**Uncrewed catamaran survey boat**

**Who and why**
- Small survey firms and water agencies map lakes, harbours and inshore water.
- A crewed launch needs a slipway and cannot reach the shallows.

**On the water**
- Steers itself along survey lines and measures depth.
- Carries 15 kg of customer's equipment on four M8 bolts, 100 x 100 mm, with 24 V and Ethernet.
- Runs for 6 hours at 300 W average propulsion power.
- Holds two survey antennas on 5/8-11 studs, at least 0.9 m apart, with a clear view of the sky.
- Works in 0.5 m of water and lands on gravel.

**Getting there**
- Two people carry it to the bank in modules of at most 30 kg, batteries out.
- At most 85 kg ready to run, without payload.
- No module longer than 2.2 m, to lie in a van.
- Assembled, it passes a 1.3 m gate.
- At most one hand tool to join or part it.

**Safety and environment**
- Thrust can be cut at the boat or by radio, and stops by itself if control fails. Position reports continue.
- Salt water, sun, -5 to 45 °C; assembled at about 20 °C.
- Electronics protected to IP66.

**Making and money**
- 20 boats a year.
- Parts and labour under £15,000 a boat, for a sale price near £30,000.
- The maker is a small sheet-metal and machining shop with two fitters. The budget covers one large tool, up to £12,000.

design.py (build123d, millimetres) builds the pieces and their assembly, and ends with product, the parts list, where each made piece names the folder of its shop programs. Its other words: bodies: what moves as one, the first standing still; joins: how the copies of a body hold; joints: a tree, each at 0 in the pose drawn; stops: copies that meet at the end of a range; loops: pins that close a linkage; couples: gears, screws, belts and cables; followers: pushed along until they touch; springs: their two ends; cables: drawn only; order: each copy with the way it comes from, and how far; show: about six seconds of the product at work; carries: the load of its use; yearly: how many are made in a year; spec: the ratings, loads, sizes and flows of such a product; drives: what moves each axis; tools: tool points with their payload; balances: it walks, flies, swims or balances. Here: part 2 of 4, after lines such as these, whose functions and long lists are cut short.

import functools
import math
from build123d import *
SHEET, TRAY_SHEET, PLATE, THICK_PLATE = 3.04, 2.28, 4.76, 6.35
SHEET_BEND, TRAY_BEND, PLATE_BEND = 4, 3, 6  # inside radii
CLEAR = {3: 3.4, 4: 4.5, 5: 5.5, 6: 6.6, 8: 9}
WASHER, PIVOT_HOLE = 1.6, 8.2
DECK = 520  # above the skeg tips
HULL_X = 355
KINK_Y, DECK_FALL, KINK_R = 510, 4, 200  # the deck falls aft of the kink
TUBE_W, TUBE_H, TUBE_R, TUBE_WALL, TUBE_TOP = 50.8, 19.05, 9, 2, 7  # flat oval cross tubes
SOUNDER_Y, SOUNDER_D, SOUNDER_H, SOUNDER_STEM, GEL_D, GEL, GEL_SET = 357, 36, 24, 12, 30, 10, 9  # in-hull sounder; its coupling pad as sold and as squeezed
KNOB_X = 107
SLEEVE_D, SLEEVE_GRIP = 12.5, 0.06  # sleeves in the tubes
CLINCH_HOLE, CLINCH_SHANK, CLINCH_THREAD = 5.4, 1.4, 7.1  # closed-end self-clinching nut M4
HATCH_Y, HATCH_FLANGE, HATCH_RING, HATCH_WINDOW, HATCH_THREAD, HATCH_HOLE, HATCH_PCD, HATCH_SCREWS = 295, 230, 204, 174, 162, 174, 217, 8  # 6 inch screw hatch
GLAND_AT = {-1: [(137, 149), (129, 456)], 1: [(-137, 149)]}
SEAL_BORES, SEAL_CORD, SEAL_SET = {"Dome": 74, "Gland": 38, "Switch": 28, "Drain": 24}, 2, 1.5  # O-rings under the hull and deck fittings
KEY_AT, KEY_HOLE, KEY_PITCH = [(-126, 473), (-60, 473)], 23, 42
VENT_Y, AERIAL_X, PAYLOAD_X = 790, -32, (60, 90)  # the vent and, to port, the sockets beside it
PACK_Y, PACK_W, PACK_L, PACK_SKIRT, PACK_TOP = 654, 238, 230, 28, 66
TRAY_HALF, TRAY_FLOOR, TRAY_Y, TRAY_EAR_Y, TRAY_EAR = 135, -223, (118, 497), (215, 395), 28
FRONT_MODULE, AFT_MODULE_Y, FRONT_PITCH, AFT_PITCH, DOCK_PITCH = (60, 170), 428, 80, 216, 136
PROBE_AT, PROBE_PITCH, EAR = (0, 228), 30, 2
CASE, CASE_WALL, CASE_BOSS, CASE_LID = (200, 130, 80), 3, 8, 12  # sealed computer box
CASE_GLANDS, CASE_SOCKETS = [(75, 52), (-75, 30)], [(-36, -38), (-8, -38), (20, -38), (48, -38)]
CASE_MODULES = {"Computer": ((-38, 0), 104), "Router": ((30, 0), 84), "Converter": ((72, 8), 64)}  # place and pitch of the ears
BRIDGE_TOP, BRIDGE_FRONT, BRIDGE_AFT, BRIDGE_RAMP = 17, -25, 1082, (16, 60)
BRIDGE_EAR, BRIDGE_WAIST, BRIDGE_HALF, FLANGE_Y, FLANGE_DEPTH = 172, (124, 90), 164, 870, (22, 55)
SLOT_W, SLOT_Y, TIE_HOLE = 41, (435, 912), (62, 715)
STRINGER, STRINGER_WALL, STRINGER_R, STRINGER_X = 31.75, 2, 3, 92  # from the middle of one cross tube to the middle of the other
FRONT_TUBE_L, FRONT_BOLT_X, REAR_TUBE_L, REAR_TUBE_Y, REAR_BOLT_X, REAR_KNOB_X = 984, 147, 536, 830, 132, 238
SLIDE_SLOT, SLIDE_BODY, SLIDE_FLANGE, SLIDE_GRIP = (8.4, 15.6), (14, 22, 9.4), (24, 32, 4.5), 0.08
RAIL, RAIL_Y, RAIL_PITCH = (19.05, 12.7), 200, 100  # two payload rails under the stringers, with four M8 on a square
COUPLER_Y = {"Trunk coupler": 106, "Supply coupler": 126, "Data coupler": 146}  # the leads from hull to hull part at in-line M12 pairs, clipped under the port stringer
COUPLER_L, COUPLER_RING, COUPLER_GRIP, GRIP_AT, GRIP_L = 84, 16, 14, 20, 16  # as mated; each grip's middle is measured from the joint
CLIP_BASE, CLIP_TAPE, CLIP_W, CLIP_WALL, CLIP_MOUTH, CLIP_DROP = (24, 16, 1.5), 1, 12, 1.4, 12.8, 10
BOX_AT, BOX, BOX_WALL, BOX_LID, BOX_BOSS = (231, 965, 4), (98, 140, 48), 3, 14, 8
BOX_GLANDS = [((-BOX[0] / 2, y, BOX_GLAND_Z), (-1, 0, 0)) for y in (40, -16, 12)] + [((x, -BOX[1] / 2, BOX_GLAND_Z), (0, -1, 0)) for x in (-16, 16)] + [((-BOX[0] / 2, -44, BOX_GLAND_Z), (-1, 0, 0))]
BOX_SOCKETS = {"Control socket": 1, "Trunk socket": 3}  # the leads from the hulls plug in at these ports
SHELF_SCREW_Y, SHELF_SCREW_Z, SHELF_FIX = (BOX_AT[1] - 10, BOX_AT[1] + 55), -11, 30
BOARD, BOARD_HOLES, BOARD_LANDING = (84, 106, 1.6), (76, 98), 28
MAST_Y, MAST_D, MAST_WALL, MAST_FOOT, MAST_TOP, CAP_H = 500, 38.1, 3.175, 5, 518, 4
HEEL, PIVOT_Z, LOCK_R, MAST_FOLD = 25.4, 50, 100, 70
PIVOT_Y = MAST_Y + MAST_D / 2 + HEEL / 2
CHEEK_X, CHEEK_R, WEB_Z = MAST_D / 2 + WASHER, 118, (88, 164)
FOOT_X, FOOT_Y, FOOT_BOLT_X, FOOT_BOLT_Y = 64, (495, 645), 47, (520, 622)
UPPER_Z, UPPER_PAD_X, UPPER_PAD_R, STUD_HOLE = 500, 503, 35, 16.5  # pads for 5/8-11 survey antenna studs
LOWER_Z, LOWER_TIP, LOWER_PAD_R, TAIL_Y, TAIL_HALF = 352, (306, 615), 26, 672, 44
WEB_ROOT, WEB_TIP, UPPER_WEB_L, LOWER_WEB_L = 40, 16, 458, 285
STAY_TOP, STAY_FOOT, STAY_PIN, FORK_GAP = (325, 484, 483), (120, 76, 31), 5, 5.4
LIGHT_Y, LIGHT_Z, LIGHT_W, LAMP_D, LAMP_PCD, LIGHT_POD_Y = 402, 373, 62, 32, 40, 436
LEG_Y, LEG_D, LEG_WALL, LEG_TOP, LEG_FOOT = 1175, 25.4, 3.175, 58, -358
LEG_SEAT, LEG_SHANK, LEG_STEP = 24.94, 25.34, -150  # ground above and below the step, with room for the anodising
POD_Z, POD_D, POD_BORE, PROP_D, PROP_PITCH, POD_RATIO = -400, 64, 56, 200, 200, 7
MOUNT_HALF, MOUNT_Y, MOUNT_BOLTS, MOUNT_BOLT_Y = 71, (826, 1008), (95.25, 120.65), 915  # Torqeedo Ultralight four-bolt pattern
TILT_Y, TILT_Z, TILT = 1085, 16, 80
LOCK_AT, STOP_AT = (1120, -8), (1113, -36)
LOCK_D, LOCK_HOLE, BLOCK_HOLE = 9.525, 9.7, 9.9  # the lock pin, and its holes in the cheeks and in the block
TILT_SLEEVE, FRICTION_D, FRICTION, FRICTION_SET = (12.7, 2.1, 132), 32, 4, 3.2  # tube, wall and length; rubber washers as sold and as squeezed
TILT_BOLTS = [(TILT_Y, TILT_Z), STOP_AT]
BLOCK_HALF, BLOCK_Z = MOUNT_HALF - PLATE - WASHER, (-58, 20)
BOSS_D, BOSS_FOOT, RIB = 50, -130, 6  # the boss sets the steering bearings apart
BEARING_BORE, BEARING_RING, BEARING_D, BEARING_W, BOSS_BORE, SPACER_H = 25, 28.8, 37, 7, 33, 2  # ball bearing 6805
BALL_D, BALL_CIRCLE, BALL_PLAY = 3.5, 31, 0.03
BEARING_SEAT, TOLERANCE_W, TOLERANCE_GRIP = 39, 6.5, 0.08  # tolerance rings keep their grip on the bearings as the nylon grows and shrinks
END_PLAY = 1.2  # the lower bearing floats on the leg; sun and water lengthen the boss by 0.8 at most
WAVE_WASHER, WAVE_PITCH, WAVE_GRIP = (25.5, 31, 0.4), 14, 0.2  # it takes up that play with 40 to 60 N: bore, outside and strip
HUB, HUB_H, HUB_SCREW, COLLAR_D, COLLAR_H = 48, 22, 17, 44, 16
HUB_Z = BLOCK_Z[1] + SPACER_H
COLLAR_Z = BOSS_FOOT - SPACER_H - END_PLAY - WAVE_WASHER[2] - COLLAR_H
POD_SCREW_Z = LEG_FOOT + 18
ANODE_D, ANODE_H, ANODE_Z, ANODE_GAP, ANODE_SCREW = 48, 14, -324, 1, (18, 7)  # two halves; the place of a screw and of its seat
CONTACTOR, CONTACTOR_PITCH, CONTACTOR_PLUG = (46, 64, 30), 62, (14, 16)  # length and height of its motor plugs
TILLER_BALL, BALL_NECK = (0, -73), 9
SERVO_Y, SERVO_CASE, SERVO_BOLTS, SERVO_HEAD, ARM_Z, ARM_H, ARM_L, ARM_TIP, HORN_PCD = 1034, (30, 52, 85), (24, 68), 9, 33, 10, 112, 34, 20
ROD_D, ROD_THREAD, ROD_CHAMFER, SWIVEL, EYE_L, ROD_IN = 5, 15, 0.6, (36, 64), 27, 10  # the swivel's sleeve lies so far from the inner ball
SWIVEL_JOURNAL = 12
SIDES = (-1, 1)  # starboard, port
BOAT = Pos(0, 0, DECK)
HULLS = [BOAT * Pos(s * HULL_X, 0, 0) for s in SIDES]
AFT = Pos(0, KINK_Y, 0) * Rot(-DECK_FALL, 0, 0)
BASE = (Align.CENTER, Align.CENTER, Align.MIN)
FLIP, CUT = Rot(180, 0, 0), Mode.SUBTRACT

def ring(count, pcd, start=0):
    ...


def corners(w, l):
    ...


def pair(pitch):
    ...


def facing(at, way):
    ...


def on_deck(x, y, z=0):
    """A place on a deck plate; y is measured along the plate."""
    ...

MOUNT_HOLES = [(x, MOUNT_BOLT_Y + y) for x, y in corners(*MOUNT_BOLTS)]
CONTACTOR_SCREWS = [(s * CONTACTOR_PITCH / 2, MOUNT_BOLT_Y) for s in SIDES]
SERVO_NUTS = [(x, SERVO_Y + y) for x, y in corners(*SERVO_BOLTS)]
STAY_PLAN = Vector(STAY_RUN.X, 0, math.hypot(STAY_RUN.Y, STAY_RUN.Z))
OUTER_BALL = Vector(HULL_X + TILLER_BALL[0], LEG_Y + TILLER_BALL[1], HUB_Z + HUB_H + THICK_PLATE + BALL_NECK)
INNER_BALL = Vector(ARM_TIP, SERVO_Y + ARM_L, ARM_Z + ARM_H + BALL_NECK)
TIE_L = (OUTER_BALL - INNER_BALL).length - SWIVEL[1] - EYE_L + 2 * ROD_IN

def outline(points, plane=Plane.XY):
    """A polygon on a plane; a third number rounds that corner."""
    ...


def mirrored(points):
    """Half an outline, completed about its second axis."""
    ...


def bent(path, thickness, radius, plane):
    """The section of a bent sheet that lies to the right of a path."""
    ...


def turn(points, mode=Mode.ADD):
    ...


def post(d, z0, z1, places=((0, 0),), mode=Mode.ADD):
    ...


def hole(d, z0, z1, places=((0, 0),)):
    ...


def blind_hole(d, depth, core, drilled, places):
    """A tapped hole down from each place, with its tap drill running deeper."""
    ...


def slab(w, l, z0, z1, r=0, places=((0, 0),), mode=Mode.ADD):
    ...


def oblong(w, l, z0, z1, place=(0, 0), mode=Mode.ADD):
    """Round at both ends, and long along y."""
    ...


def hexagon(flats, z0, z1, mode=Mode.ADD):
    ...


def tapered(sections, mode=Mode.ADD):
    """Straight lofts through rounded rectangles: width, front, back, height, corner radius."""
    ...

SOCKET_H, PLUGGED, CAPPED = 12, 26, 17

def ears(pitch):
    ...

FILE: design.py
def make_leak_probe():
    with BuildPart() as p:
        ears(PROBE_PITCH)
        post(10, -95, SOCKET_H)
    return p.part


def enclosure(size, wall, lid_screws):
    w, l, h = size
    slab(w, l, 0, h, 6)
    slab(w - 2 * wall, l - 2 * wall, wall, h, 3, mode=CUT)
    post(11, wall, h, lid_screws)


CASE_LID_SCREWS = corners(CASE[0] - 14, CASE[1] - 14)
CASE_TAPS = [(x, y + s * pitch / 2) for (x, y), pitch in CASE_MODULES.values() for s in SIDES]


def make_computer_box():
    with BuildPart() as p:
        ears(AFT_PITCH)
        enclosure(CASE, CASE_WALL, CASE_LID_SCREWS)
        post(10, CASE_WALL, CASE_BOSS, CASE_TAPS)
        hole(4, 2, CASE_BOSS, CASE_TAPS)
        hole(4, CASE[2] - 10, CASE[2], CASE_LID_SCREWS)
        hole(12.5, -CASE_WALL, 0, [facing((x, -CASE[1] / 2, z), (0, -1, 0)) for x, z in CASE_GLANDS])
    return p.part


def make_computer_box_lid():
    w, l, _ = CASE
    with BuildPart() as p:
        slab(w, l, 0, CASE_LID, 6)
        slab(w - 28, l - 2 * CASE_WALL, 0, CASE_LID - CASE_WALL, 3, mode=CUT)
        hole(CLEAR[4], 0, 5, CASE_LID_SCREWS)
        hole(8.5, 5, CASE_LID, CASE_LID_SCREWS)
        hole(12.5, 0, CASE_LID, CASE_SOCKETS)
    return p.part


def make_router_antenna():
    """It sticks under the white box's lid, above all the metal decks."""
    with BuildPart() as p:
        slab(22, 100, -2, 0, 3)
        slab(10, 14, -7, -2, 2)
    return p.part


# Bridge


def cross_tube(length, holes, slots=()):
    with BuildPart() as p:
        with BuildSketch(Plane.YZ):
            RectangleRounded(TUBE_W, TUBE_H, TUBE_R)
            RectangleRounded(TUBE_W - 2 * TUBE_WALL, TUBE_H - 2 * TUBE_WALL, TUBE_R - TUBE_WALL, mode=CUT)
        extrude(amount=length / 2, both=True)
        hole(CLEAR[8], 0, TUBE_H, [(x, 0) for x in holes])
        hole(SLEEVE_D, -TUBE_H, 0, [(x, 0) for x in holes])
        for x in slots:
            oblong(*SLIDE_BODY[:2], -TUBE_H, TUBE_H, (x, 0), CUT)
    return p.part


FRONT_HOLES = [s * x for s in SIDES for x in (FRONT_BOLT_X, HULL_X - KNOB_X, HULL_X + KNOB_X)]
REAR_HOLES, REAR_SLOTS = ([s * x for s in SIDES] for x in (REAR_BOLT_X, REAR_KNOB_X))


def make_front_tube():
    return cross_tube(FRONT_TUBE_L, FRONT_HOLES)


def make_rear_tube():
    return cross_tube(REAR_TUBE_L, REAR_HOLES, REAR_SLOTS)


SLEEVE_R, SLEEVE_L = (SLEEVE_D + SLEEVE_GRIP) / 2, TUBE_H - TUBE_WALL
SLEEVE = [(CLEAR[8] / 2, 0), (SLEEVE_R, 0), (SLEEVE_R, SLEEVE_L - 0.5), (SLEEVE_R - 0.5, SLEEVE_L), (CLEAR[8] / 2, SLEEVE_L)]


def make_crush_sleeve():
    """Knurled where it sits in the lower wall of its tube."""
    with BuildPart() as p:
        turn(SLEEVE)
    return p.part


def make_slide_bush():
    """Two are pressed into each slot of the rear tube, 0.25 apart, so that they meet before it is crushed. The knob and the pad clamp their flanges, and creep along them as the hull grows."""
    (w, l, depth), (flange_w, flange_l, flange) = SLIDE_BODY, SLIDE_FLANGE
    with BuildPart() as p:
        slab(flange_w, flange_l, -flange, 0, 4)
        oblong(w + SLIDE_GRIP, l + SLIDE_GRIP, 0, depth)
        oblong(*SLIDE_SLOT, -flange, depth, mode=CUT)
    return p.part


def make_tube_cap():
    with BuildPart() as p:
        slab(TUBE_W, TUBE_H, 0, 3, TUBE_R)
        slab(TUBE_W - 2 * TUBE_WALL, TUBE_H - 2 * TUBE_WALL, -12, 0, TUBE_R - TUBE_WALL)
    return p.part


FOOT_BOLTS = [(s * FOOT_BOLT_X, y) for s in SIDES for y in FOOT_BOLT_Y]


def make_bridge_plate():
    lip, flat = TUBE_TOP + SHEET, BRIDGE_HALF - SHEET - SHEET_BEND
    with BuildPart() as p:
        extrude(bent([(BRIDGE_FRONT, lip), (BRIDGE_RAMP[0], lip), (BRIDGE_RAMP[1], BRIDGE_TOP), (BRIDGE_AFT, BRIDGE_TOP)], SHEET, SHEET_BEND, Plane.YZ), BRIDGE_EAR, both=True)
        plan = [(BRIDGE_EAR, BRIDGE_FRONT, 8), (BRIDGE_EAR, BRIDGE_RAMP[0] - 6, 8), (*BRIDGE_WAIST, 30), (flat, REAR_TUBE_Y - 30), (flat, BRIDGE_AFT)]
        extrude(outline(mirrored(plan)), 30, mode=Mode.INTERSECT)
        with BuildPart() as flanges:
            low = BRIDGE_TOP - FLANGE_DEPTH[1]
            extrude(bent([(-BRIDGE_HALF, low), (-BRIDGE_HALF, BRIDGE_TOP), (BRIDGE_HALF, BRIDGE_TOP), (BRIDGE_HALF, low)], SHEET, SHEET_BEND, Plane.XZ.offset(-BRIDGE_AFT)), BRIDGE_AFT - FLANGE_Y)
            extrude(outline([(FLANGE_Y, BRIDGE_TOP - FLANGE_DEPTH[0]), (BRIDGE_AFT - 30, low), (FLANGE_Y, low)], Plane.YZ), 200, both=True, mode=CUT)
        slab(SLOT_W, SLOT_Y[1] - SLOT_Y[0], 0, 30, 6, [(0, sum(SLOT_Y) / 2)], CUT)
        slab(SERVO_CASE[0] + 1, SERVO_CASE[1] + 1, 0, 30, 3, [(0, SERVO_Y)], CUT)
        hole(CLINCH_HOLE, 0, 30, SERVO_NUTS)
        hole(CLEAR[8], 0, 30, [(s * x, y) for s in SIDES for x, y in ((FRONT_BOLT_X, 0), (REAR_BOLT_X, REAR_TUBE_Y))])
        hole(CLEAR[6], 0, 30, FOOT_BOLTS + [(s * STAY_FOOT[0], STAY_FOOT[1]) for s in SIDES])
        hole(CLEAR[5], 0, 30, [(s * TIE_HOLE[0], TIE_HOLE[1]) for s in SIDES])
        hole(CLEAR[5], -SHEET - 1, 1, [facing((BRIDGE_HALF, y, SHELF_SCREW_Z), (1, 0, 0)) for y in SHELF_SCREW_Y])
    return p.part


STRINGER_Z = BRIDGE_TOP - SHEET - STRINGER / 2


def stringer_seats():
    """The side views of what is cut from a stringer's ends: a cradle for each cross tube, and the slope of the plate's ramp."""
    rise = (BRIDGE_TOP - SHEET - TUBE_TOP) / (BRIDGE_RAMP[1] - BRIDGE_RAMP[0])
    ramp = lambda y: (y, BRIDGE_TOP - SHEET * math.hypot(1, rise) + (y - BRIDGE_RAMP[1]) * rise)
    front, rear, flank, top = TUBE_TOP - TUBE_H, BRIDGE_TOP - SHEET - TUBE_H, TUBE_W / 2, BRIDGE_TOP + 10
    return [[(-10, front), (flank, front, TUBE_R), ramp(flank), ramp(BRIDGE_RAMP[1] + 10), (BRIDGE_RAMP[1] + 10, top), (-10, top)],
            [(REAR_TUBE_Y + 10, rear), (REAR_TUBE_Y - flank, rear, TUBE_R), (REAR_TUBE_Y - flank, top), (REAR_TUBE_Y + 10, top)]]


def make_stringer():
    """It runs under both cross tubes, and is welded round them."""
    with BuildPart() as p:
        with BuildSketch(Plane.XZ), Locations((0, STRINGER_Z)):
            RectangleRounded(STRINGER, STRINGER, STRINGER_R)
            RectangleRounded(STRINGER - 2 * STRINGER_WALL, STRINGER - 2 * STRINGER_WALL, STRINGER_R - STRINGER_WALL, mode=CUT)
        extrude(amount=-REAR_TUBE_Y)
        for seat in stringer_seats():
            extrude(outline(seat, Plane.YZ), STRINGER, both=True, mode=CUT)
    return p.part


RAIL_L, RAIL_Z = 2 * STRINGER_X + STRINGER, BRIDGE_TOP - SHEET - STRINGER - RAIL[1]


def make_payload_rail():
    with BuildPart() as p:
        slab(RAIL_L, RAIL[0], 0, RAIL[1])
        hole(8, 0, RAIL[1], pair(RAIL_PITCH))
    return p.part


def make_box_shelf():
    x, y, z = BOX_AT
    with BuildPart() as p:
        extrude(bent([(BRIDGE_HALF, z - 27), (BRIDGE_HALF, z), (x + BOX[0] / 2 - 6, z)], SHEET, SHEET_BEND, Plane.XZ.offset(-y)), BOX[1] / 2 - 2, both=True)
        hole(CLEAR[5], -1, SHEET + 1, [facing((BRIDGE_HALF, v, SHELF_SCREW_Z), (1, 0, 0)) for v in SHELF_SCREW_Y])
        hole(CLEAR[4], z - 5, z, [(x, y + s * SHELF_FIX) for s in SIDES])
    return p.part


BOX_LID_SCREWS = corners(BOX[0] - 14, BOX[1] - 14)


def make_white_box():
    with BuildPart() as p:
        enclosure(BOX, BOX_WALL, BOX_LID_SCREWS)
        post(7, BOX_WALL, BOX_BOSS + 2, corners(*BOARD_HOLES))
        hole(3, 3, BOX_BOSS + 2, corners(*BOARD_HOLES))
        post(9, BOX_WALL, BOX_BOSS - 1, [(0, s * SHELF_FIX) for s in SIDES])
        hole(4, 0, BOX_BOSS - 2, [(0, s * SHELF_FIX) for s in SIDES])
        hole(4, BOX[2] - 10, BOX[2], BOX_LID_SCREWS)
        hole(12.5, -BOX_WALL, 0, [facing(at, way) for at, way in BOX_GLANDS])
    return p.part


def make_white_box_lid():
    w, l, _ = BOX
    with BuildPart() as p:
        slab(w + 4, l + 4, 0, 5, 8)
        slab(w, l, 5, BOX_LID, 6)
        fillet(p.edges().group_by(Axis.Z)[-1], 2)
        slab(w - 2 * BOX_WALL, l - 28, 0, BOX_LID - BOX_WALL, 3, mode=CUT)
        hole(CLEAR[4], 0, 5, BOX_LID_SCREWS)
        hole(8.2, 5, BOX_LID, BOX_LID_SCREWS)
    return p.part


def make_drive_board():
    with BuildPart() as p:
        slab(BOARD[0], BOARD[1], 0, BOARD[2])
        hole(3.2, 0, BOARD[2], corners(*BOARD_HOLES))
    return p.part


SPLITTER_AT, SPLITTER_PORT = (104, 560), (0, -19, 8)


def make_lead_splitter():
    with BuildPart() as p:
        tapered([(26, -20, 20, 0, 6), (24, -19, 19, 14, 6), (16, -15, 15, 19, 5)])
        for d, start, end in ((11, 0, PLUGGED), (14, 4, 14)):  # the mast trunk's plug and its sleeve
            post(d, start, end, [facing(SPLITTER_PORT, (0, -1, 0))])
    return p.part


def make_coupler():
    """Plug and socket as mated, each with its ring, grip and tail."""
    ring_r, grip_r, start, end = COUPLER_RING / 2, COUPLER_GRIP / 2, GRIP_AT - GRIP_L / 2, GRIP_AT + GRIP_L / 2
    with BuildPart() as p:
        turn([(0, 0), (6, 0), (6, 1), (ring_r, 1), (ring_r, start), (grip_r, start), (grip_r, end), (5, COUPLER_L / 2), (0, COUPLER_L / 2)])
        mirror(about=Plane.XY)
    return p.part


def make_clip_tape():
    with BuildPart() as p:
        slab(*CLIP_BASE[:2], -CLIP_TAPE, 0, 2)
    return p.part


def make_coupler_clip():
    axis = [facing((0, 0, CLIP_DROP), (1, 0, 0))]
    with BuildPart() as p:
        slab(*CLIP_BASE[:2], 0, CLIP_BASE[2], 2)
        slab(CLIP_W, 6, 0, CLIP_DROP)
        post(COUPLER_GRIP + 2 * CLIP_WALL, -CLIP_W / 2, CLIP_W / 2, axis)
        hole(COUPLER_GRIP, -CLIP_W, CLIP_W, axis)
        extrude(outline(mirrored([(CLIP_MOUTH / 2, CLIP_DROP), (CLIP_MOUTH / 2, CLIP_DROP + 3.5), (CLIP_MOUTH / 2 + 3, CLIP_DROP + 9)]), Plane.YZ), CLIP_W, both=True, mode=CUT)
    return p.part


def make_knob(size, thread, length):
    """An oval hand knob of that size across, with its stud."""
    k = size / 48
    with BuildPart() as p:
        for z, a, b in ((12, 9, 8), (17, 22, 11), (23, 24, 12), (29, 19, 9), (31, 11, 5)):
            with BuildSketch(Plane.XY.offset(z * k)):
                Ellipse(a * k, b * k)
        loft()
        post(19 * k, 0, 16 * k)
        post(22 * k, 0, 2)
        post(thread, -length, 0)
    return p.part


# Mast


def cheek(side):
    """Half the tabernacle, about the mast's pivot: a pierced cheek with its foot and half of the front web."""
    front, floor, outer, bend = MAST_Y - MAST_D / 2 - PIVOT_Y, BRIDGE_TOP - PIVOT_Z, CHEEK_X + SHEET, SHEET + SHEET_BEND
    edge, low = front + SHEET_BEND, floor + bend
    with BuildPart() as p:
        with BuildSketch(Plane.YZ.offset(CHEEK_X)):
            with BuildLine():
                Polyline((0, CHEEK_R), (edge, WEB_Z[1] - PIVOT_Z), (edge, low), (CHEEK_R, low), (CHEEK_R, 0))
                CenterArc((0, 0), CHEEK_R, 0, 90)
            make_face()
            add(outline([(20, -4, 8), (80, -4, 12), (72, 48, 40), (20, 84, 10)]), mode=CUT)
            Circle(PIVOT_HOLE / 2, mode=CUT)
        extrude(amount=SHEET)
        with BuildSketch(Plane.YZ.offset(CHEEK_X)):
            with BuildLine(mode=Mode.PRIVATE) as track:
                CenterArc((0, 0), LOCK_R, 91, math.degrees(0.3 / LOCK_R) - MAST_FOLD - 1)
            SlotArc(track.line.edge(), 8.6)
        extrude(amount=SHEET, mode=CUT)
        extrude(bent([(0, front), (CHEEK_X, front), (CHEEK_X, edge + 5)], SHEET, SHEET_BEND, Plane.XY.offset(WEB_Z[0] - PIVOT_Z)), WEB_Z[1] - WEB_Z[0])
        extrude(bent([(outer, low + 5), (outer, floor + SHEET), (FOOT_X, floor + SHEET)], SHEET, SHEET_BEND, Plane.XZ.offset(PIVOT_Y - FOOT_Y[1])), FOOT_Y[1] - FOOT_Y[0])
        fillet(p.edges().filter_by(Axis.Z).group_by(Axis.X)[-1], 8)
        hole(CLEAR[6], floor, floor + SHEET, [(FOOT_BOLT_X, y - PIVOT_Y) for y in FOOT_BOLT_Y])
        if side < 0:
            mirror(about=Plane.YZ, mode=Mode.REPLACE)
    return p.part


def make_starboard_cheek():
    return cheek(-1)


def make_port_cheek():
    return cheek(1)


LIGHT_SCREWS = [facing((0, -MAST_D / 2, LIGHT_Z + s * 9), (0, -1, 0)) for s in SIDES]


def make_mast_tube():
    with BuildPart() as p:
        post(MAST_D, MAST_FOOT, MAST_TOP)
        hole(MAST_D - 2 * MAST_WALL, MAST_FOOT, MAST_TOP)
        hole(3, -MAST_WALL - 1, 1, LIGHT_SCREWS)
    return p.part


CAP_PLUG = MAST_D / 2 - MAST_WALL - 0.1
MAST_CAP = [(0, -6), (CAP_PLUG - 0.5, -6), (CAP_PLUG, -5.5), (CAP_PLUG, 0), (MAST_D / 2, 0), (MAST_D / 2, CAP_H - 1), (MAST_D / 2 - 1, CAP_H), (0, CAP_H)]


def make_mast_cap():
    with BuildPart() as p:
        turn(MAST_CAP)
    return p.part


HEEL_ENDS = (-16, LOCK_R + 16)


def make_mast_heel():
    with BuildPart() as p:
        slab(MAST_D, HEEL, *HEEL_ENDS)
        hole(PIVOT_HOLE, -MAST_D, MAST_D, [facing((0, 0, 0), (1, 0, 0))])
        hole(8, -MAST_D, MAST_D, [facing((0, 0, LOCK_R), (1, 0, 0))])
    return p.part


def make_upper_spreader():
    pads = [(s * UPPER_PAD_X, 0) for s in SIDES]
    with BuildPart() as p:
        with BuildSketch() as s:
            add(outline(mirrored([(0, -34, 300), (UPPER_PAD_X, -19), (UPPER_PAD_X, 19), (0, 34, 300)])))
            with Locations(*pads):
                Circle(UPPER_PAD_R)
            fillet(s.vertices().filter_by(lambda v: UPPER_PAD_X - UPPER_PAD_R < abs(v.X) < UPPER_PAD_X - 20), 30)
        extrude(amount=-SHEET)
        hole(MAST_D + 0.3, -SHEET, 0)
        hole(STUD_HOLE, -SHEET, 0, pads)
    return p.part


def make_lower_spreader():
    x, y = LOWER_TIP[0], LOWER_TIP[1] - MAST_Y
    pads, tail = [(s * x, y) for s in SIDES], TAIL_Y - MAST_Y
    with BuildPart() as p:
        with BuildSketch():
            add(outline(mirrored([(28, -6, 4), (x + 5, y - 15), (x - 5, y + 15), (20, 42, 8), (TAIL_HALF, tail, 8)])))
            with Locations(*pads):
                Circle(LOWER_PAD_R)
            SlotCenterPoint((0, -10), (0, 0), MAST_D + 0.2, mode=CUT)
        extrude(amount=-SHEET)
        hole(STUD_HOLE, -SHEET, 0, pads)
    return p.part


def spreader_web(length):
    with BuildPart() as p:
        extrude(outline([(0, 0), (length, 0), (length - 16, -WEB_TIP, 20), (0, -WEB_ROOT)]), SHEET / 2, both=True)
    return p.part


def make_upper_web():
    return spreader_web(UPPER_WEB_L)


def make_lower_web():
    return spreader_web(LOWER_WEB_L)


def make_stay_lug():
    back, top = MAST_Y - SHEET / 2 - STAY_TOP[1], UPPER_Z - SHEET - STAY_TOP[2]
    with BuildPart() as p:
        extrude(outline([(-7, -7, 6.5), (back, -7), (back, top), (-7, top)]), PLATE / 2, both=True)
        hole(STAY_PIN + 0.2, -PLATE, PLATE)
    return p.part


def fork(at, way):
    """A toggle fork round a pin along x, open away from way."""
    place = Location(at) * Rot(0 if way > 0 else 180, 0, 0)
    with Locations(place):
        add(extrude(outline([(-5, -5, 4.5), (5, -5, 4.5), (4, 20), (-4, 20)], Plane.YZ), FORK_GAP / 2 + 2.5, both=True, mode=Mode.PRIVATE))
    slab(FORK_GAP, 20, -10, 15, places=[place], mode=CUT)
    hole(STAY_PIN + 0.1, -10, 10, [place * Rot(0, 90, 0)])


STAY_START = Vector(0, 0, 18)
STAY_WIRE = STAY_PLAN - STAY_START * 2
STAY_LINE = facing(STAY_START, STAY_WIRE)
RIGGING_L = 165


def make_rigging_screw():
    with BuildPart() as p:
        fork((0, 0, 0), 1)
        post(5, 0, 45, [STAY_LINE])
        barrel = outline([(0, 41), (5.5, 41), (5.5, 46), (3.6, 46), (4.8, 62), (4.8, RIGGING_L - 21), (3.6, RIGGING_L - 5), (5.5, RIGGING_L - 5), (5.5, RIGGING_L), (0, RIGGING_L)], Plane.XZ)
        add(revolve(barrel, Axis.Z, mode=Mode.PRIVATE).moved(STAY_LINE))
        hole(5, RIGGING_L - 40, RIGGING_L, [STAY_LINE])
        hole(3, -5, 5, [STAY_LINE * facing((0, 0, (45 + RIGGING_L) / 2), (0, 1, 0))])
    return p.part


def make_stay():
    end = STAY_WIRE.length
    with BuildPart() as p:
        fork(STAY_PLAN, -1)
        post(6, end - 55, end, [STAY_LINE])
        post(2.5, RIGGING_L, end - 50, [STAY_LINE])
        post(6, RIGGING_L + 30, RIGGING_L + 75, [STAY_LINE])
        post(5, RIGGING_L - 25, RIGGING_L + 30, [STAY_LINE])
    return p.part


def make_eye_bolt():
    eye = STAY_FOOT[2] - BRIDGE_TOP
    with BuildPart() as p:
        post(13, 0, 3)
        extrude(outline([(-6, 3), (6, 3), (6, eye + 6, 5.9), (-6, eye + 6, 5.9)], Plane.YZ), PLATE / 2, both=True)
        hole(STAY_PIN + 0.1, -5, 5, [facing((0, 0, eye), (1, 0, 0))])
        post(6, -14, 0)
    return p.part


def make_stay_pin():
    with BuildPart() as p:
        turn([(0, -14), (2, -14), (STAY_PIN / 2, -13), (STAY_PIN / 2, 0), (4.5, 0), (4.5, 3, 1), (0, 3)])
    return p.part


LIGHT_FACE = facing((0, LIGHT_Y - MAST_Y, LIGHT_Z), (0, -1, 0))
LIGHT_PORTS = [facing((s * LIGHT_W / 2, -36, LIGHT_Z - 14), (s, 0, 0)) for s in SIDES]
LIGHT_MOUNTS = [facing((0, LIGHT_POD_Y - MAST_Y, LIGHT_Z + s * LIGHT_W / 2), (0, 0, s)) for s in SIDES]
LIGHT_BACK, STEM_BUSH = 8, (12, 15, -8)

def make_light_housing():
    reach = MAST_Y - LIGHT_Y
    with BuildPart() as p:
        slab(LIGHT_W, LIGHT_W, 10 - reach, 0, 16, [LIGHT_FACE])
        fillet(p.faces().sort_by(Axis.Y)[0].edges(), 6)
        hole(MAST_D, 0, MAST_TOP)
        hole(LAMP_D, MAST_D / 2 + LIGHT_BACK - reach, 0, [LIGHT_FACE])
        slab(LIGHT_W + 2 * STEM_BUSH[2], LIGHT_W - 14, MAST_D / 2 + LIGHT_BACK - reach, -14, 10, [LIGHT_FACE], CUT)
        hole(CLEAR[3], -2, LIGHT_BACK, LIGHT_SCREWS)
        hole(4, -10, 0, [LIGHT_FACE * Pos(x, y) for x, y in ring(4, LAMP_PCD, 45)])
        hole(STEM_BUSH[1], STEM_BUSH[2] - 1, 0, LIGHT_MOUNTS)
        hole(7, -8, 0, LIGHT_PORTS)
    return p.part


def make_grommet():
    with BuildPart() as p:
        turn([(2.5, -8), (3.8, -8), (3.8, 0), (5, 0), (5, 1.5, 1), (2.5, 1.5)])
    return p.part


def make_lamp():
    with BuildPart() as p:
        turn([(0, -18), (LAMP_D / 2 - 0.3, -18), (LAMP_D / 2 - 0.3, 0), (24, 0), (24, 2), (16, 2), (12, 6, 10), (0, 7)])
        hole(CLEAR[3], 0, 2, ring(4, LAMP_PCD, 45))
    return p.part


def make_top_light():
    with BuildPart() as p:
        turn([(0, -8), (6, -8), (6, 0), (15, 0), (15, 4), (13, 9, 3), (0, 9)])
    return p.part


CAMERA_BALL = (0, 0, -32)
CAMERA_EYE = facing(CAMERA_BALL, (0, -1, -0.3))


def make_dome_camera():
    with BuildPart() as p:
        turn([(0, 8), (6, 8), (6, 0), (31, 0), (31, -6), (30, -7), (30, -12), (29, -13), (29, -22, 6), (24, -36), (0, -36)])
        with Locations(CAMERA_BALL):
            Sphere(25)
        hole(30, 19, 40, [CAMERA_EYE])
        turn([(23, -34), (24, -34), (24, -37), (23, -37)], CUT)  # the gap between cup and ball
    return p.part


def make_dome_camera_lens():
    with BuildPart() as p:
        turn([(0, 19), (15, 19), (15, 23), (14, 23), (13.5, 22), (7, 22), (6, 23.5), (0, 24)])
        post(2.6, 22, 22.8, ring(12, 20.5))  # night lamps
    return p.part


def make_whip_antenna():
    with BuildPart() as p:
        turn([(0, -22), (8, -22), (8, 0), (20, 0), (20, 5), (18, 7), (17, 45, 7), (5.5, 46), (5.5, 82), (1.3, 83), (1.3, 325), (2.8, 326), (2.8, 337, 2), (0, 337)])
    return p.part


def make_antenna_nut():
    with BuildPart() as p:
        hexagon(22, 0, 14)
        hole(16, 0, 14)
    return p.part


CAMERA_Z, KNUCKLES = 60, {32: 30, 52: 42}  # the height of each thumb screw, and its reach


def make_camera_mount():
    with BuildPart() as p:
        slab(26, 44, 0, 9, 5)
        extrude(outline([(-9, 9), (9, 9), (8, CAMERA_Z), (-8, CAMERA_Z)], Plane.YZ), 8, both=True)
        for s in SIDES:  # the buckle's catches, and the gaps between the fingers of its two knuckles
            slab(2, 26, 4, 9, places=[(s * 10, -9)], mode=CUT)
            for z in KNUCKLES:
                slab(0.8, 20, z - 8, z + 6, places=[(s * 2.6, 0)], mode=CUT)
        for z, reach in KNUCKLES.items():
            screw = facing((0, 0, z), (1, 0, 0))
            post(8, -13, reach - 10, [screw])
            with Locations(screw * Pos(0, 0, reach - 12)):
                Cone(4, 8.5, 12, align=BASE)
            hole(9, reach - 12, reach, [screw * Pos(x, y) for x, y in ring(3, 18)])  # three-lobed thumb screws
    return p.part


def make_action_camera():
    with BuildPart() as p:
        extrude(outline(mirrored([(36, 0, 8), (36, 54, 8)]), Plane.XZ), 14, both=True)
        fillet(p.edges().filter_by(Axis.Y, reverse=True), 2.5)
        for plane, depth, inset in ((Plane.XZ.offset(-8), 1.2, 0), (Plane.XZ.offset(13), 1, 4)):  # the seam of the back door, and the rim round the front
            with BuildSketch(plane), Locations((0, 27)):
                RectangleRounded(72 - 2 * inset, 54 - 2 * inset, 8 - inset)
                RectangleRounded(70 - 2 * inset, 52 - 2 * inset, 7 - inset, mode=CUT)
            extrude(amount=depth, mode=CUT)
        post(12, 0, 4, [facing((-18, -14, 13), (0, -1, 0)), facing((-18, 0, 54), (0, 0, 1)), facing((-36, 0, 16), (-1, 0, 0))])
        slab(18, 20, -1, 1, 1, [Plane((-17, -14, 34), (1, 0, 0), (0, -1, 0)).location], CUT)
    return p.part


def make_camera_lens():
    with BuildPart() as p:
        extrude(outline([(0, 16, 5), (34, 16, 5), (34, 50, 5), (0, 50, 5)], Plane.XZ.offset(14)), 9)
        front = facing((17, -23, 33), (0, -1, 0))
        hole(18, -1.5, 0, [front])
        hole(2.6, -0.8, 0, [front * Pos(x, y) for x, y in corners(26, 26)])  # the screws of the lens port
        slab(36, 30, 54, 59, 3, [(8, -2)])
        slab(24, 3, 48, 55, places=[(14, -15.5)])
    return p.part


# Outboards


def make_stern_bracket():
    y0, y1 = MOUNT_Y
    inner, bend = MOUNT_HALF - PLATE, PLATE + PLATE_BEND
    front, back = (on_deck(0, y, bend).position for y in MOUNT_Y)
    shape = [(front.Y, front.Z), (back.Y, back.Z), (1054, back.Z, 5), (1058, -72, 10), (1112, -72, 10), (1136, -22, 15), (1136, 14, 15), (1112, 36, 20), (1040, 38, 150), (852, 18, 25)]
    with BuildPart() as p:
        add(extrude(bent([(-inner, bend + 5), (-inner, PLATE), (inner, PLATE), (inner, bend + 5)], PLATE, PLATE_BEND, Plane.XZ.offset(KINK_Y - y1)), y1 - y0, mode=Mode.PRIVATE).moved(AFT))
        for s in SIDES:
            extrude(outline(shape, Plane.YZ.offset(s * (MOUNT_HALF - PLATE / 2))), PLATE / 2, both=True)
        extrude(outline([(900, 0, 3), (1000, -4, 60), (1062, 8, 6), (1056, 27, 6), (900, 11, 3)], Plane.YZ), MOUNT_HALF, both=True, mode=CUT)
        hole(PIVOT_HOLE, -MOUNT_HALF, MOUNT_HALF, [facing((0, y, z), (1, 0, 0)) for y, z in TILT_BOLTS])
        hole(LOCK_HOLE, -MOUNT_HALF, MOUNT_HALF, [facing((0, *LOCK_AT), (1, 0, 0))])
        hole(CLEAR[6], 0, PLATE, [on_deck(x, y) for x, y in MOUNT_HOLES])
        hole(4, 0, PLATE, [on_deck(x, y) for x, y in CONTACTOR_SCREWS])
    return p.part


def make_contactor():
    w, l, h = CONTACTOR
    with BuildPart() as p:
        ears(CONTACTOR_PITCH)
        slab(w, l, 0, h, 4)
        post(18, -l / 2 - CONTACTOR_PLUG[0], l / 2 + CONTACTOR_PLUG[0], [facing((0, 0, CONTACTOR_PLUG[1]), (0, 1, 0))])
        post(12, h, h + SOCKET_H)
    return p.part


LOCK_ARM = Vector(0, LOCK_AT[0] - TILT_Y, LOCK_AT[1] - TILT_Z)
BLOCK_PINS = [LOCK_ARM, LOCK_ARM.rotate(Axis.X, -TILT)]  # the lock pin with the outboard down and raised
BEARING_SEATS = [facing((0, LEG_Y - TILT_Y, z - TILT_Z), (0, 0, s)) for z, s in ((BLOCK_Z[1], 1), (BOSS_FOOT, -1))]


def make_tilt_block():
    low, top, foot, leg, rib = BLOCK_Z[0] - TILT_Z, BLOCK_Z[1] - TILT_Z, BOSS_FOOT - TILT_Z, LEG_Y - TILT_Y, RIB / 2
    stop, track = Vector(0, STOP_AT[0] - TILT_Y, STOP_AT[1] - TILT_Z), TILT_SLEEVE[0] + 0.8
    with BuildPart() as p:
        extrude(outline([(-50, -38), (-20, -58), (20, -60), (48, -60, 8), (48, top, 6), (2, 18, 10), (-34, 18, 12), (-38, -6, 20), (-61, -20, 5)], Plane.YZ), BLOCK_HALF, both=True)
        extrude(outline(mirrored([(34, 12, 6), (50, 22)]), Plane.XZ), 60, both=True, mode=CUT)
        extrude(outline(mirrored([(44, 30), (26, leg - 10, 30), (26, leg + 26, 25)]), Plane.XY.offset(low)), top - low)
        for s in SIDES:  # hollow from below, each side of a rib
            extrude(outline([(-40, low), (42, low), (42, -2, 6), (8, 4, 6), (-30, 4, 6), (-32, -12, 10), (-40, -22, 10)], Plane.YZ.offset(s * rib)), s * (BLOCK_HALF - 14), mode=CUT)
            extrude(outline([(s * rib, 48, 2), (s * 31, 48, 2), (s * 23, leg - 18, 2), (s * rib, leg - 25, 2)], Plane.XY.offset(low)), top - low - 5, mode=CUT)
        post(BOSS_D, foot, low, [(0, leg)])
        extrude(outline([(20, low), (leg - BOSS_BORE / 2 - 4, foot + 4), (leg - BOSS_BORE / 2 - 4, low)], Plane.YZ), rib, both=True)
        hole(BOSS_BORE, foot, top, [(0, leg)])
        hole(BEARING_SEAT, -BEARING_W, 0, BEARING_SEATS)
        with Locations(*BEARING_SEATS), Locations((0, 0, -0.5)):
            Cone(BEARING_SEAT / 2 - 0.1, BEARING_SEAT / 2 + 0.4, 0.5, align=BASE, mode=CUT)
        hole(TILT_SLEEVE[0] + 0.5, -BLOCK_HALF, BLOCK_HALF, [facing((0, 0, 0), (1, 0, 0))])
        hole(FRICTION_D + 0.6, WASHER - FRICTION_SET, 0, [facing((s * BLOCK_HALF, 0, 0), (s, 0, 0)) for s in SIDES])
        hole(BLOCK_HOLE, -BLOCK_HALF, BLOCK_HALF, [facing(at, (1, 0, 0)) for at in BLOCK_PINS])
        for radius in (stop.length, stop.length + track / 2):  # the ends of this notch stop the tilt on the lower sleeve
            with BuildSketch(Plane.YZ):
                with BuildLine(mode=Mode.PRIVATE) as arc:
                    slack = math.degrees(0.4 / stop.length)
                    CenterArc((0, 0), radius, math.degrees(math.atan2(stop.Z, stop.Y)) - slack, 2 * slack - TILT)
                SlotArc(arc.line.edge(), track)
            extrude(amount=BLOCK_HALF, both=True, mode=CUT)
    return p.part


def make_tilt_sleeve():
    """The bolt draws the cheeks against it, and the block stays free."""
    d, wall, length = TILT_SLEEVE
    with BuildPart() as p:
        post(d, -length / 2, length / 2)
        hole(d - 2 * wall, -length / 2, length / 2)
    return p.part


LOCK_THREAD, LOCK_ENDS, LOCK_GROOVE, LOCK_RING = 6, (-2 * MOUNT_HALF - 10, 12), 2, 7.5
LOCK_RING_Z = -2 * MOUNT_HALF - 2


def make_lock_pin():
    """It pins the outboard down for uncrewed running. Full reverse thrust, 60 N m, is 710 N at each cheek: 10 MPa of shear and 70 of bending. An O-ring beyond the far cheek keeps it in."""
    (tip, head), r, stud, z = LOCK_ENDS, LOCK_D / 2, LOCK_THREAD / 2, LOCK_RING_Z
    with BuildPart() as p:
        turn([(0, tip), (r - 1, tip), (r, tip + 1), (r, 0), (stud, 0), (stud, head - 0.7), (stud - 0.7, head), (0, head)])
        turn([(LOCK_RING / 2, z - LOCK_GROOVE / 2), (r, z - LOCK_GROOVE / 2), (r, z + LOCK_GROOVE / 2), (LOCK_RING / 2, z + LOCK_GROOVE / 2)], CUT)
    return p.part


def make_lock_lever():
    with BuildPart() as p:
        post(16, 0, 15)
        post(18, -8, 8, [facing((0, 0, 19), (0, 1, 0))])
        extrude(outline([(0, 28), (-30, 27, 60), (-58, 13, 2), (-56, 8, 2), (-28, 21, 50), (0, 21)], Plane.XZ), 7, both=True)
        hole(LOCK_THREAD, 0, LOCK_ENDS[1] + 1)
        hole(LOCK_THREAD + 0.4, 0, 4)
    return p.part


LEG_SCREWS = [facing((s * d / 2, 0, z), (s, 0, 0)) for d, z in ((LEG_SEAT, HUB_Z + HUB_H / 2), (LEG_SEAT, COLLAR_Z + COLLAR_H / 2), (LEG_SHANK, POD_SCREW_Z)) for s in SIDES]
LEG_BORE, LEG_KEY = LEG_D - 2 * LEG_WALL, 4.3
CAP_SEAT, CAP_DEPTH, CAP_RIM = 20, 6, 2


def make_leg():
    with BuildPart() as p:
        turn([(0, LEG_FOOT), (LEG_SHANK / 2, LEG_FOOT), (LEG_SHANK / 2, LEG_STEP), (LEG_SEAT / 2, LEG_STEP), (LEG_SEAT / 2, LEG_TOP), (0, LEG_TOP)])
        hole(LEG_BORE, LEG_FOOT, LEG_TOP)
        hole(CAP_SEAT, LEG_TOP - CAP_DEPTH - 2, LEG_TOP)
        hole(LEG_KEY, -LEG_WALL - 1, 1, LEG_SCREWS)  # the dog points of the set screws key hub, collar and pod
    return p.part


LEG_CAP = [(8, -CAP_DEPTH), (CAP_SEAT / 2 - 0.4, -CAP_DEPTH), (CAP_SEAT / 2 + 0.03, 1 - CAP_DEPTH), (CAP_SEAT / 2 + 0.03, 0), (15, 0), (15, CAP_RIM - 0.5), (14.5, CAP_RIM), (8, CAP_RIM)]
HUB_BORE = LEG_SEAT + 0.16
SPACER = [(HUB_BORE / 2, 0), (BEARING_RING / 2, 0), (BEARING_RING / 2, SPACER_H), (HUB_BORE / 2, SPACER_H)]
COLLAR = [(HUB_BORE / 2, 0), (COLLAR_D / 2 - 0.5, 0), (COLLAR_D / 2, 0.5), (COLLAR_D / 2, COLLAR_H - 0.5), (COLLAR_D / 2 - 0.5, COLLAR_H), (HUB_BORE / 2 + 0.5, COLLAR_H), (HUB_BORE / 2, COLLAR_H - 0.5)]


def make_leg_cap():
    """Its plug is knurled, so that it holds while the socket is tightened."""
    with BuildPart() as p:
        turn(LEG_CAP)
    return p.part


PLUG_H = 40


def make_leg_socket():
    """The pod's lead comes up the leg with loose crimp contacts, which clip into it."""
    with BuildPart() as p:
        turn([(0, -8), (8, -8), (8, 0), (13, 0), (13, 2.5, 1), (8, 2.5), (8, 14), (0, 14)])
    return p.part


def make_leg_plug():
    with BuildPart() as p:
        turn([(8, 3), (11.5, 3), (11.5, 13), (10, 14), (11.5, 15), (11.5, 29, 2), (8.5, 30), (7.5, PLUG_H, 1.5), (0, PLUG_H), (0, 14), (8, 14)])
        hole(3, 17, 29, ring(10, 24.6))  # flutes on the ring, and ribs on the strain relief
        for z in (32, 35):
            turn([(7, z), (9, z), (9, z + 1.2), (7, z + 1.2)], CUT)
    return p.part


def make_steering_bearing(inner):
    """One ring of the bearing."""
    with BuildPart() as p:
        post(BEARING_RING if inner else BEARING_D, 0, BEARING_W)
        hole(BEARING_BORE if inner else BEARING_RING + 2 * BALL_PLAY, 0, BEARING_W)
        with Locations((0, 0, BEARING_W / 2)):
            Torus(BALL_CIRCLE / 2, BALL_D / 2 + (0 if inner else BALL_PLAY), mode=Mode.ADD if inner else CUT)
    return p.part


def make_bearing_spacer():
    """It bears on the inner ring only."""
    with BuildPart() as p:
        turn(SPACER)
    return p.part


def make_tolerance_ring():
    return make_ring(BEARING_D - TOLERANCE_GRIP, BEARING_SEAT + TOLERANCE_GRIP, TOLERANCE_W)


def make_wave_washer():
    """Between the collar and the lower bearing's spacer; 3 high when free, and drawn as fitted."""
    (bore, d, strip), rise, half = WAVE_WASHER, (END_PLAY + WAVE_GRIP) / 2, WAVE_PITCH / 2
    with BuildPart() as p:
        with BuildSketch(Plane.XZ):
            with BuildLine():
                for z in (rise, rise + strip):
                    for k in range(-2, 3):
                        ThreePointArc(((k - 0.5) * half, z), (k * half, z + rise * (-1) ** k), ((k + 0.5) * half, z))
                for s in SIDES:
                    Line((s * 2.5 * half, rise), (s * 2.5 * half, rise + strip))
            make_face()
        extrude(amount=d, both=True)
        Cylinder(d / 2, d, mode=Mode.INTERSECT)
        hole(bore, -1, 3)
    return p.part


ANODE_SEAT, ANODE_TAP = (facing((s * ANODE_SCREW[0], -y, ANODE_H / 2), (0, -1, 0)) for s, y in ((1, ANODE_SCREW[1]), (-1, ANODE_GAP / 2)))
ANODE_THREAD = 12


def make_anode_half():
    """Two like halves clamp a bare band of the leg; each takes the other's screw. They are renewed with the pod in place."""
    with BuildPart() as p:
        turn([(LEG_SHANK / 2, 0), (ANODE_D / 2, 0, 2), (ANODE_D / 2, ANODE_H, 2), (LEG_SHANK / 2, ANODE_H)])
        split(bisect_by=Plane.XZ.offset(ANODE_GAP / 2))
        hole(CLEAR[4], -ANODE_D / 2, 0, [ANODE_SEAT])
        hole(7.6, 0, ANODE_D / 2, [ANODE_SEAT])
        hole(4, 0, ANODE_D / 2, [ANODE_TAP])
    return p.part


def make_leg_collar():
    with BuildPart() as p:
        turn(COLLAR)
        hole(6, -COLLAR_D, COLLAR_D, [facing((0, 0, COLLAR_H / 2), (1, 0, 0))])
    return p.part


HUB_SCREWS, HUB_THREAD = corners(2 * HUB_SCREW, 2 * HUB_SCREW), (5, 11, 4.2, 14)


def make_tiller_hub():
    with BuildPart() as p:
        slab(HUB, HUB, 0, HUB_H, 6)
        hole(HUB_BORE, 0, HUB_H)
        hole(6, -HUB, HUB, [facing((0, 0, HUB_H / 2), (1, 0, 0))])
        blind_hole(*HUB_THREAD, [(x, y, HUB_H) for x, y in HUB_SCREWS])
    return p.part


def make_tiller():
    """The port steering triangle with its lifting arm; turned over, it serves to starboard."""
    x, y = TILLER_BALL
    with BuildPart() as p:
        extrude(outline([(x - 8, y - 9, 7), (x + 11, y - 9, 8), (56, -14, 10), (72, 86, 5), (58, 88, 5), (30, 26, 8), (-26, 26, 6), (-26, -25, 6), (x - 8, -36, 15)]), THICK_PLATE / 2, both=True)
        hole(LEG_SEAT + 0.6, -5, 5)
        hole(CLEAR[5], -5, 5, HUB_SCREWS)
        hole(5, -5, 5, [TILLER_BALL])
        hole(6.5, -5, 5, [(46 + 5 * k, 8 + 22 * k) for k in range(4)])
    return p.part


def make_servo():
    w, l, h = SERVO_CASE
    with BuildPart() as p:
        slab(w + 8, l + 27, 0, SERVO_HEAD, 5)
        slab(w, l, -h, 0, 3)
        hole(12, -10, SERVO_HEAD)
        hole(CLEAR[4], 0, 5, corners(*SERVO_BOLTS))
        hole(8.2, 5, SERVO_HEAD, corners(*SERVO_BOLTS))
    return p.part


HORN_SCREWS = ring(4, HORN_PCD, 45)


def make_servo_output():
    top = ARM_Z - BRIDGE_TOP
    with BuildPart() as p:
        post(11.96, -10, SERVO_HEAD + 0.5)
        post(28, SERVO_HEAD + 0.5, top)
        hole(4, SERVO_HEAD + 0.5, top, HORN_SCREWS)
    return p.part


ARM_SLOT, ARM_BALLS = (10, 54, 54), [(s * ARM_TIP, ARM_L) for s in SIDES]  # width, length and middle of the lightening slot


def make_servo_arm():
    with BuildPart() as p:
        extrude(outline(mirrored([(14, -17, 10), (14, 20, 20), (10, ARM_L - 10, 10), (ARM_TIP + 7, ARM_L - 7, 6), (ARM_TIP + 7, ARM_L + 7, 6)])), ARM_H)
        slab(*ARM_SLOT[:2], 0, ARM_H, 4, [(0, ARM_SLOT[2])], CUT)
        hole(CLEAR[4], 0, ARM_H, HORN_SCREWS)
        hole(5, 0, ARM_H, ARM_BALLS)
    return p.part


def make_swivel_stud():
    """The swivel lets the tie rod roll when an outboard is tilted. Both its parts are measured from the inner ball."""
    with BuildPart() as p:
        post(5, EYE_L - ROD_IN, SWIVEL[0] + SWIVEL_JOURNAL)
        hexagon(9, SWIVEL[0] - 4, SWIVEL[0] - 0.05)
        post(6.5, SWIVEL[0] + SWIVEL_JOURNAL, SWIVEL[0] + SWIVEL_JOURNAL + 2)
    return p.part


def make_swivel_sleeve():
    with BuildPart() as p:
        post(9, *SWIVEL)
        hole(5.05, SWIVEL[0], SWIVEL[0] + SWIVEL_JOURNAL)
        hole(6.6, SWIVEL[0] + SWIVEL_JOURNAL - 0.05, SWIVEL[0] + SWIVEL_JOURNAL + 2.05)
        hole(5, SWIVEL[1] - 12, SWIVEL[1])
    return p.part


def make_rod_end():
    """About the ball's centre, with the shank toward -z and the eye's axis along x."""
    with BuildPart() as p:
        post(18, -2.75, 2.75, [Rot(0, 90, 0)])
        turn([(0, -EYE_L), (5, -EYE_L), (5, 5 - EYE_L), (4.5, 6 - EYE_L), (4.5, -12), (2.75, -7), (0, -7)])
        Sphere(5.58, mode=CUT)
        hole(5, -EYE_L, 14 - EYE_L)
    return p.part


def make_rod_end_ball():
    with BuildPart() as p:
        Sphere(5.55)
        post(6.8, -BALL_NECK, BALL_NECK)
        hole(5.05, -BALL_NECK, BALL_NECK)
    return p.part


def make_tie_rod():
    r = ROD_D / 2
    with BuildPart() as p:
        turn([(0, 0), (r - ROD_CHAMFER, 0), (r, ROD_CHAMFER), (r, TIE_L - ROD_CHAMFER), (r - ROD_CHAMFER, TIE_L), (0, TIE_L)])
    return p.part


# The bought pod, along its own axis from the leg aft
POD_NOSE, POD_TAIL, POD_END, POD_SOCKET = -42, 86, 122, 72
SHAFT_D, PIN_Z, PROP_HUB = 12, 128, (124, 160)
MOTOR_BEARINGS, SHAFT_BEARINGS, SEAL_Z, POD_SEALS = (14, 59), (90, 104), 114, (POD_NOSE + 5, POD_TAIL - 3)
POD_UP = facing((0, 0, 0), (0, -1, 0))
POD_SCREWS = [facing((s * 19, POD_Z - POD_SCREW_Z, 0), (s, 0, 0)) for s in SIDES]


def make_pod_housing():
    r, skeg = POD_BORE / 2, DECK + POD_Z
    with BuildPart() as p:
        post(POD_D, POD_NOSE, POD_TAIL)
        with BuildSketch(Plane.XZ):
            Ellipse(19, 34)
        extrude(amount=POD_SOCKET)
        extrude(outline([(25, -20), (skeg, 45, 8), (skeg, 85, 5), (25, 80)], Plane.YZ), 2.5, both=True)
        turn([(0, POD_NOSE), (r, POD_NOSE), (r, 14), (8, 14), (8, 19), (r, 19), (r, POD_TAIL), (0, POD_TAIL)], CUT)
        hole(LEG_D + 0.05, LEG_FOOT - POD_Z, POD_SOCKET, [POD_UP])
        hole(9.2, 0, POD_SOCKET, [POD_UP])  # the cable comes potted in here
        hole(6, -8, 1, POD_SCREWS)
    return p.part


def make_pod_nose():
    r, z = POD_BORE / 2, POD_NOSE
    with BuildPart() as p:
        turn([(0, z - 40), (14, z - 38, 14), (POD_D / 2, z - 16, 36), (POD_D / 2, z), (r, z), (r, z + 3.6), (r - 1.6, z + 3.6), (r - 1.6, z + 6.4), (r, z + 6.4), (r, z + 9), (r - 5, z + 9), (r - 5, z - 12), (10, z - 32), (0, z - 33)])
    return p.part


def make_pod_tail():
    r, z = POD_BORE / 2, POD_TAIL
    with BuildPart() as p:
        turn([(25, z - 6), (r, z - 6), (r, z - 4.4), (r - 1.6, z - 4.4), (r - 1.6, z - 1.6), (r, z - 1.6), (r, z), (POD_D / 2, z), (POD_D / 2 - 1, z + 14, 40), (22, POD_END), (12, POD_END), (12, SEAL_Z - 2), (14, SEAL_Z - 2), (14, z + 3), (25, z + 3)])
    return p.part


def make_ring(bore, outside, width):
    with BuildPart() as p:
        post(outside, *sorted((0, width)))
        hole(bore, *sorted((0, width)))
    return p.part


def make_pod_stator():
    with BuildPart() as p:
        post(POD_BORE, 22, 56)
        hole(33, 22, 56)
        slab(7, 5, 22, 56, places=[Rot(0, 0, 30 * k) * Pos(21, 0) for k in range(12)], mode=CUT)
    return p.part


def make_pod_rotor():
    with BuildPart() as p:
        post(7.98, 13, 78)
        post(32, 23, 55)
    return p.part


def make_pod_ring_gear():
    with BuildPart() as p:
        turn([(8, 59), (POD_BORE / 2, 59), (POD_BORE / 2, 80), (24, 80), (24, 64), (8, 64)])
    return p.part


def make_propeller_shaft():
    with BuildPart() as p:
        post(19.6, 66, 79, ring(3, 28))
        post(6, 79, 81, ring(3, 28))
        post(42, 81, 87)
        post(SHAFT_D - 0.02, 87, PROP_HUB[1] - 2)
        post(8, PROP_HUB[1] - 2, PROP_HUB[1] + 12)
        hole(3, -10, 10, [facing((0, 0, PIN_Z), (1, 0, 0))])
    return p.part


def make_pod_board():
    with BuildPart() as p:
        board = [Plane((0, 14, -9), (1, 0, 0), (0, -1, 0)).location]
        slab(48, 44, 0, 1.6, 0, board)
        slab(16, 10, 1.6, 8, 0, [board[0] * Pos(0, 9)])
        slab(6, 5, 1.6, 3.8, 0, [board[0] * Pos(x, y) for x in (-16, 0, 16) for y in (-14, -5)])
    return p.part


def make_propeller():
    z0, z1 = PROP_HUB
    with BuildPart() as blade:
        for r, chord, thick in ((16, 26, 7), (35, 38, 5), (60, 46, 3.6), (82, 38, 2.6), (95, 22, 2), (PROP_D / 2 - 0.5, 8, 1.4)):
            with BuildSketch(Plane.YZ.offset(r).shift_origin((r, 0, z0 + 18))):
                Ellipse(chord / 2, thick / 2, rotation=math.degrees(math.atan(PROP_PITCH / (2 * math.pi * r))))
        loft()
    with BuildPart() as p:
        turn([(SHAFT_D / 2 + 0.05, z0), (22, z0), (20, z1 - 10, 30), (14, z1), (4.2, z1), (4.2, z1 - 1.5), (SHAFT_D / 2 + 0.05, z1 - 1.5)])
        with PolarLocations(0, 2):
            add(blade.part)
        slab(25, 3.1, z0, PIN_Z + 1.5, mode=CUT)
    return p.part


# Standard parts, to their sizes

HEX = {5: (8, 3.5, 4.7, 6.2), 6: (10, 4, 5.2, 7), 8: (13, 5.3, 6.8, 9.2)}  # across flats; height of bolt head, nut and lock nut
BUTTON = {3: (5.7, 1.65, 2), 4: (7.6, 2.2, 2.5), 5: (9.5, 2.75, 3), 6: (10.5, 3.3, 4), 8: (14, 4.4, 5)}  # head across and high, key
CAP = {4: (7, 3), 5: (8.5, 4)}


def shank(d, length):
    turn([(0, -length), (0.38 * d, -length), (d / 2, 0.12 * d - length), (d / 2, 0), (0, 0)])


def make_button_screw(d, length):
    across, high, key = BUTTON[d]
    with BuildPart() as p:
        shank(d, length)
        turn([(0, 0), (across / 2, 0), (across / 2, 0.15 * high), (0.43 * across, 0.62 * high, 0.25 * across), (0.2 * across, high), (0, high)])
        hexagon(key, 0.3 * high, high, CUT)
    return p.part


def make_cap_screw(d, length):
    with BuildPart() as p:
        shank(d, length)
        post(CAP[d][0], 0, d)
        hexagon(CAP[d][1], d / 2, d, CUT)
    return p.part


def make_countersunk_screw(d, length):
    with BuildPart() as p:
        shank(d, length)
        turn([(0, 0), (1.12 * d, 0), (d / 2, -0.62 * d), (0, -0.62 * d)])
        hexagon(2.5, -2, 0, CUT)
    return p.part


SET_THREAD, DOG_D, DOG_L = 7, 4, 3


def make_set_screw():
    with BuildPart() as p:
        shank(6, SET_THREAD)
        post(DOG_D, -SET_THREAD - DOG_L, 0)
        hexagon(3, -3.5, 0, CUT)
    return p.part


def make_clinch_nut():
    """Its flange bears on the sheet's underside, at z = 0."""
    with BuildPart() as p:
        turn([(0, -9.8), (2.6, -9.8, 1), (2.6, -3.8), (4, -3.8), (4, 0), (CLINCH_HOLE / 2, 0), (CLINCH_HOLE / 2, CLINCH_SHANK), (0, CLINCH_SHANK)])
        hole(4, CLINCH_SHANK - CLINCH_THREAD, CLINCH_SHANK)
    return p.part


def make_bolt(d, length):
    with BuildPart() as p:
        shank(d, length)
        hexagon(HEX[d][0], 0, HEX[d][1])
    return p.part


def make_lock_nut(d):
    flats, _, high, overall = HEX[d]
    with BuildPart() as p:
        hexagon(flats, 0, high)
        post(0.9 * flats, high, overall)
        hole(d, 0, overall)
    return p.part


def make_thin_nut():
    with BuildPart() as p:
        hexagon(8, 0, 2.5)
        hole(5, 0, 2.5)
    return p.part


def make_pin(d, length):
    with BuildPart() as p:
        post(d, 0, length)
    return p.part


def make_cable_gland(thread, flats, height, bore):
    with BuildPart() as p:
        hexagon(flats, 0, 3.5)
        turn([(0, -8), (thread / 2, -8), (thread / 2, 5.5), (0.56 * flats, 5.5), (0.56 * flats, height - 5, 4), (0.4 * flats, height), (0, height)])
        hole(bore, -8, height)
    return p.part


# Where each copy stands: starboard first, then port


def each_hull(*places):
    return [hull * place for hull in HULLS for place in places]


def across(x, y, z, frame=BOAT):
    """A place on each side, facing outward."""
    return [frame * facing((s * x, y, z), (s, 0, 0)) for s in SIDES]


def spots(frame, points, z=0, turned=Location()):
    return [frame * Pos(x, y, z) * turned for x, y in points]


def tie_rod(side, along):
    """A place on a tie rod, that far from its inner ball, with x upright."""
    inner, outer = (Vector(side * v.X, v.Y, v.Z) for v in (INNER_BALL, OUTER_BALL))
    way = (outer - inner).normalized()
    return BOAT * Plane(inner + way * along, Vector(0, 0, 1) - way * way.Z, way).location


STARBOARD, PORT = HULLS
LEG, POD = Pos(0, LEG_Y, 0), Pos(0, LEG_Y, POD_Z) * Rot(-90, 0, 0)
MAST, PIVOT, SERVO, WHITE_BOX = BOAT * Pos(0, MAST_Y, 0), BOAT * Pos(0, PIVOT_Y, PIVOT_Z), BOAT * Pos(0, SERVO_Y, BRIDGE_TOP), BOAT * Pos(*BOX_AT)
HATCH, PACK, FLOOR = Pos(0, HATCH_Y, 0), on_deck(0, PACK_Y), Pos(0, 0, TRAY_FLOOR)
COMPUTER_BOX = PORT * FLOOR * Pos(0, AFT_MODULE_Y, 0)
PANEL_SOCKETS = [*spots(COMPUTER_BOX, CASE_SOCKETS, CASE[2] + CASE_LID), PORT * on_deck(AERIAL_X, VENT_Y)]
PAYLOAD_SOCKETS = [PORT * on_deck(x, VENT_Y) for x in PAYLOAD_X]
SOUNDER = STARBOARD * Pos(0, SOUNDER_Y, 0)
BOX_PORTS = [COMPUTER_BOX * facing((x, -CASE[1] / 2, z), (0, -1, 0)) for x, z in CASE_GLANDS] + [WHITE_BOX * facing(at, way) for at, way in BOX_GLANDS]
SOCKET_PORTS = {name: len(CASE_GLANDS) + k for name, k in BOX_SOCKETS.items()}
COUPLER_X, COUPLER_Z = STRINGER_X - GRIP_AT, STRINGER_Z - STRINGER / 2 - CLIP_TAPE - CLIP_DROP
CLIPS = spots(BOAT, [(STRINGER_X, y) for y in COUPLER_Y.values()], COUPLER_Z + CLIP_DROP, FLIP)
GLANDS = [hull * Pos(x, y, 0) for hull, s in zip(HULLS, SIDES) for x, y in GLAND_AT[s]]
KEYS, SEAL = spots(PORT, KEY_AT), Pos(0, 0, SEAL_SET / 2)
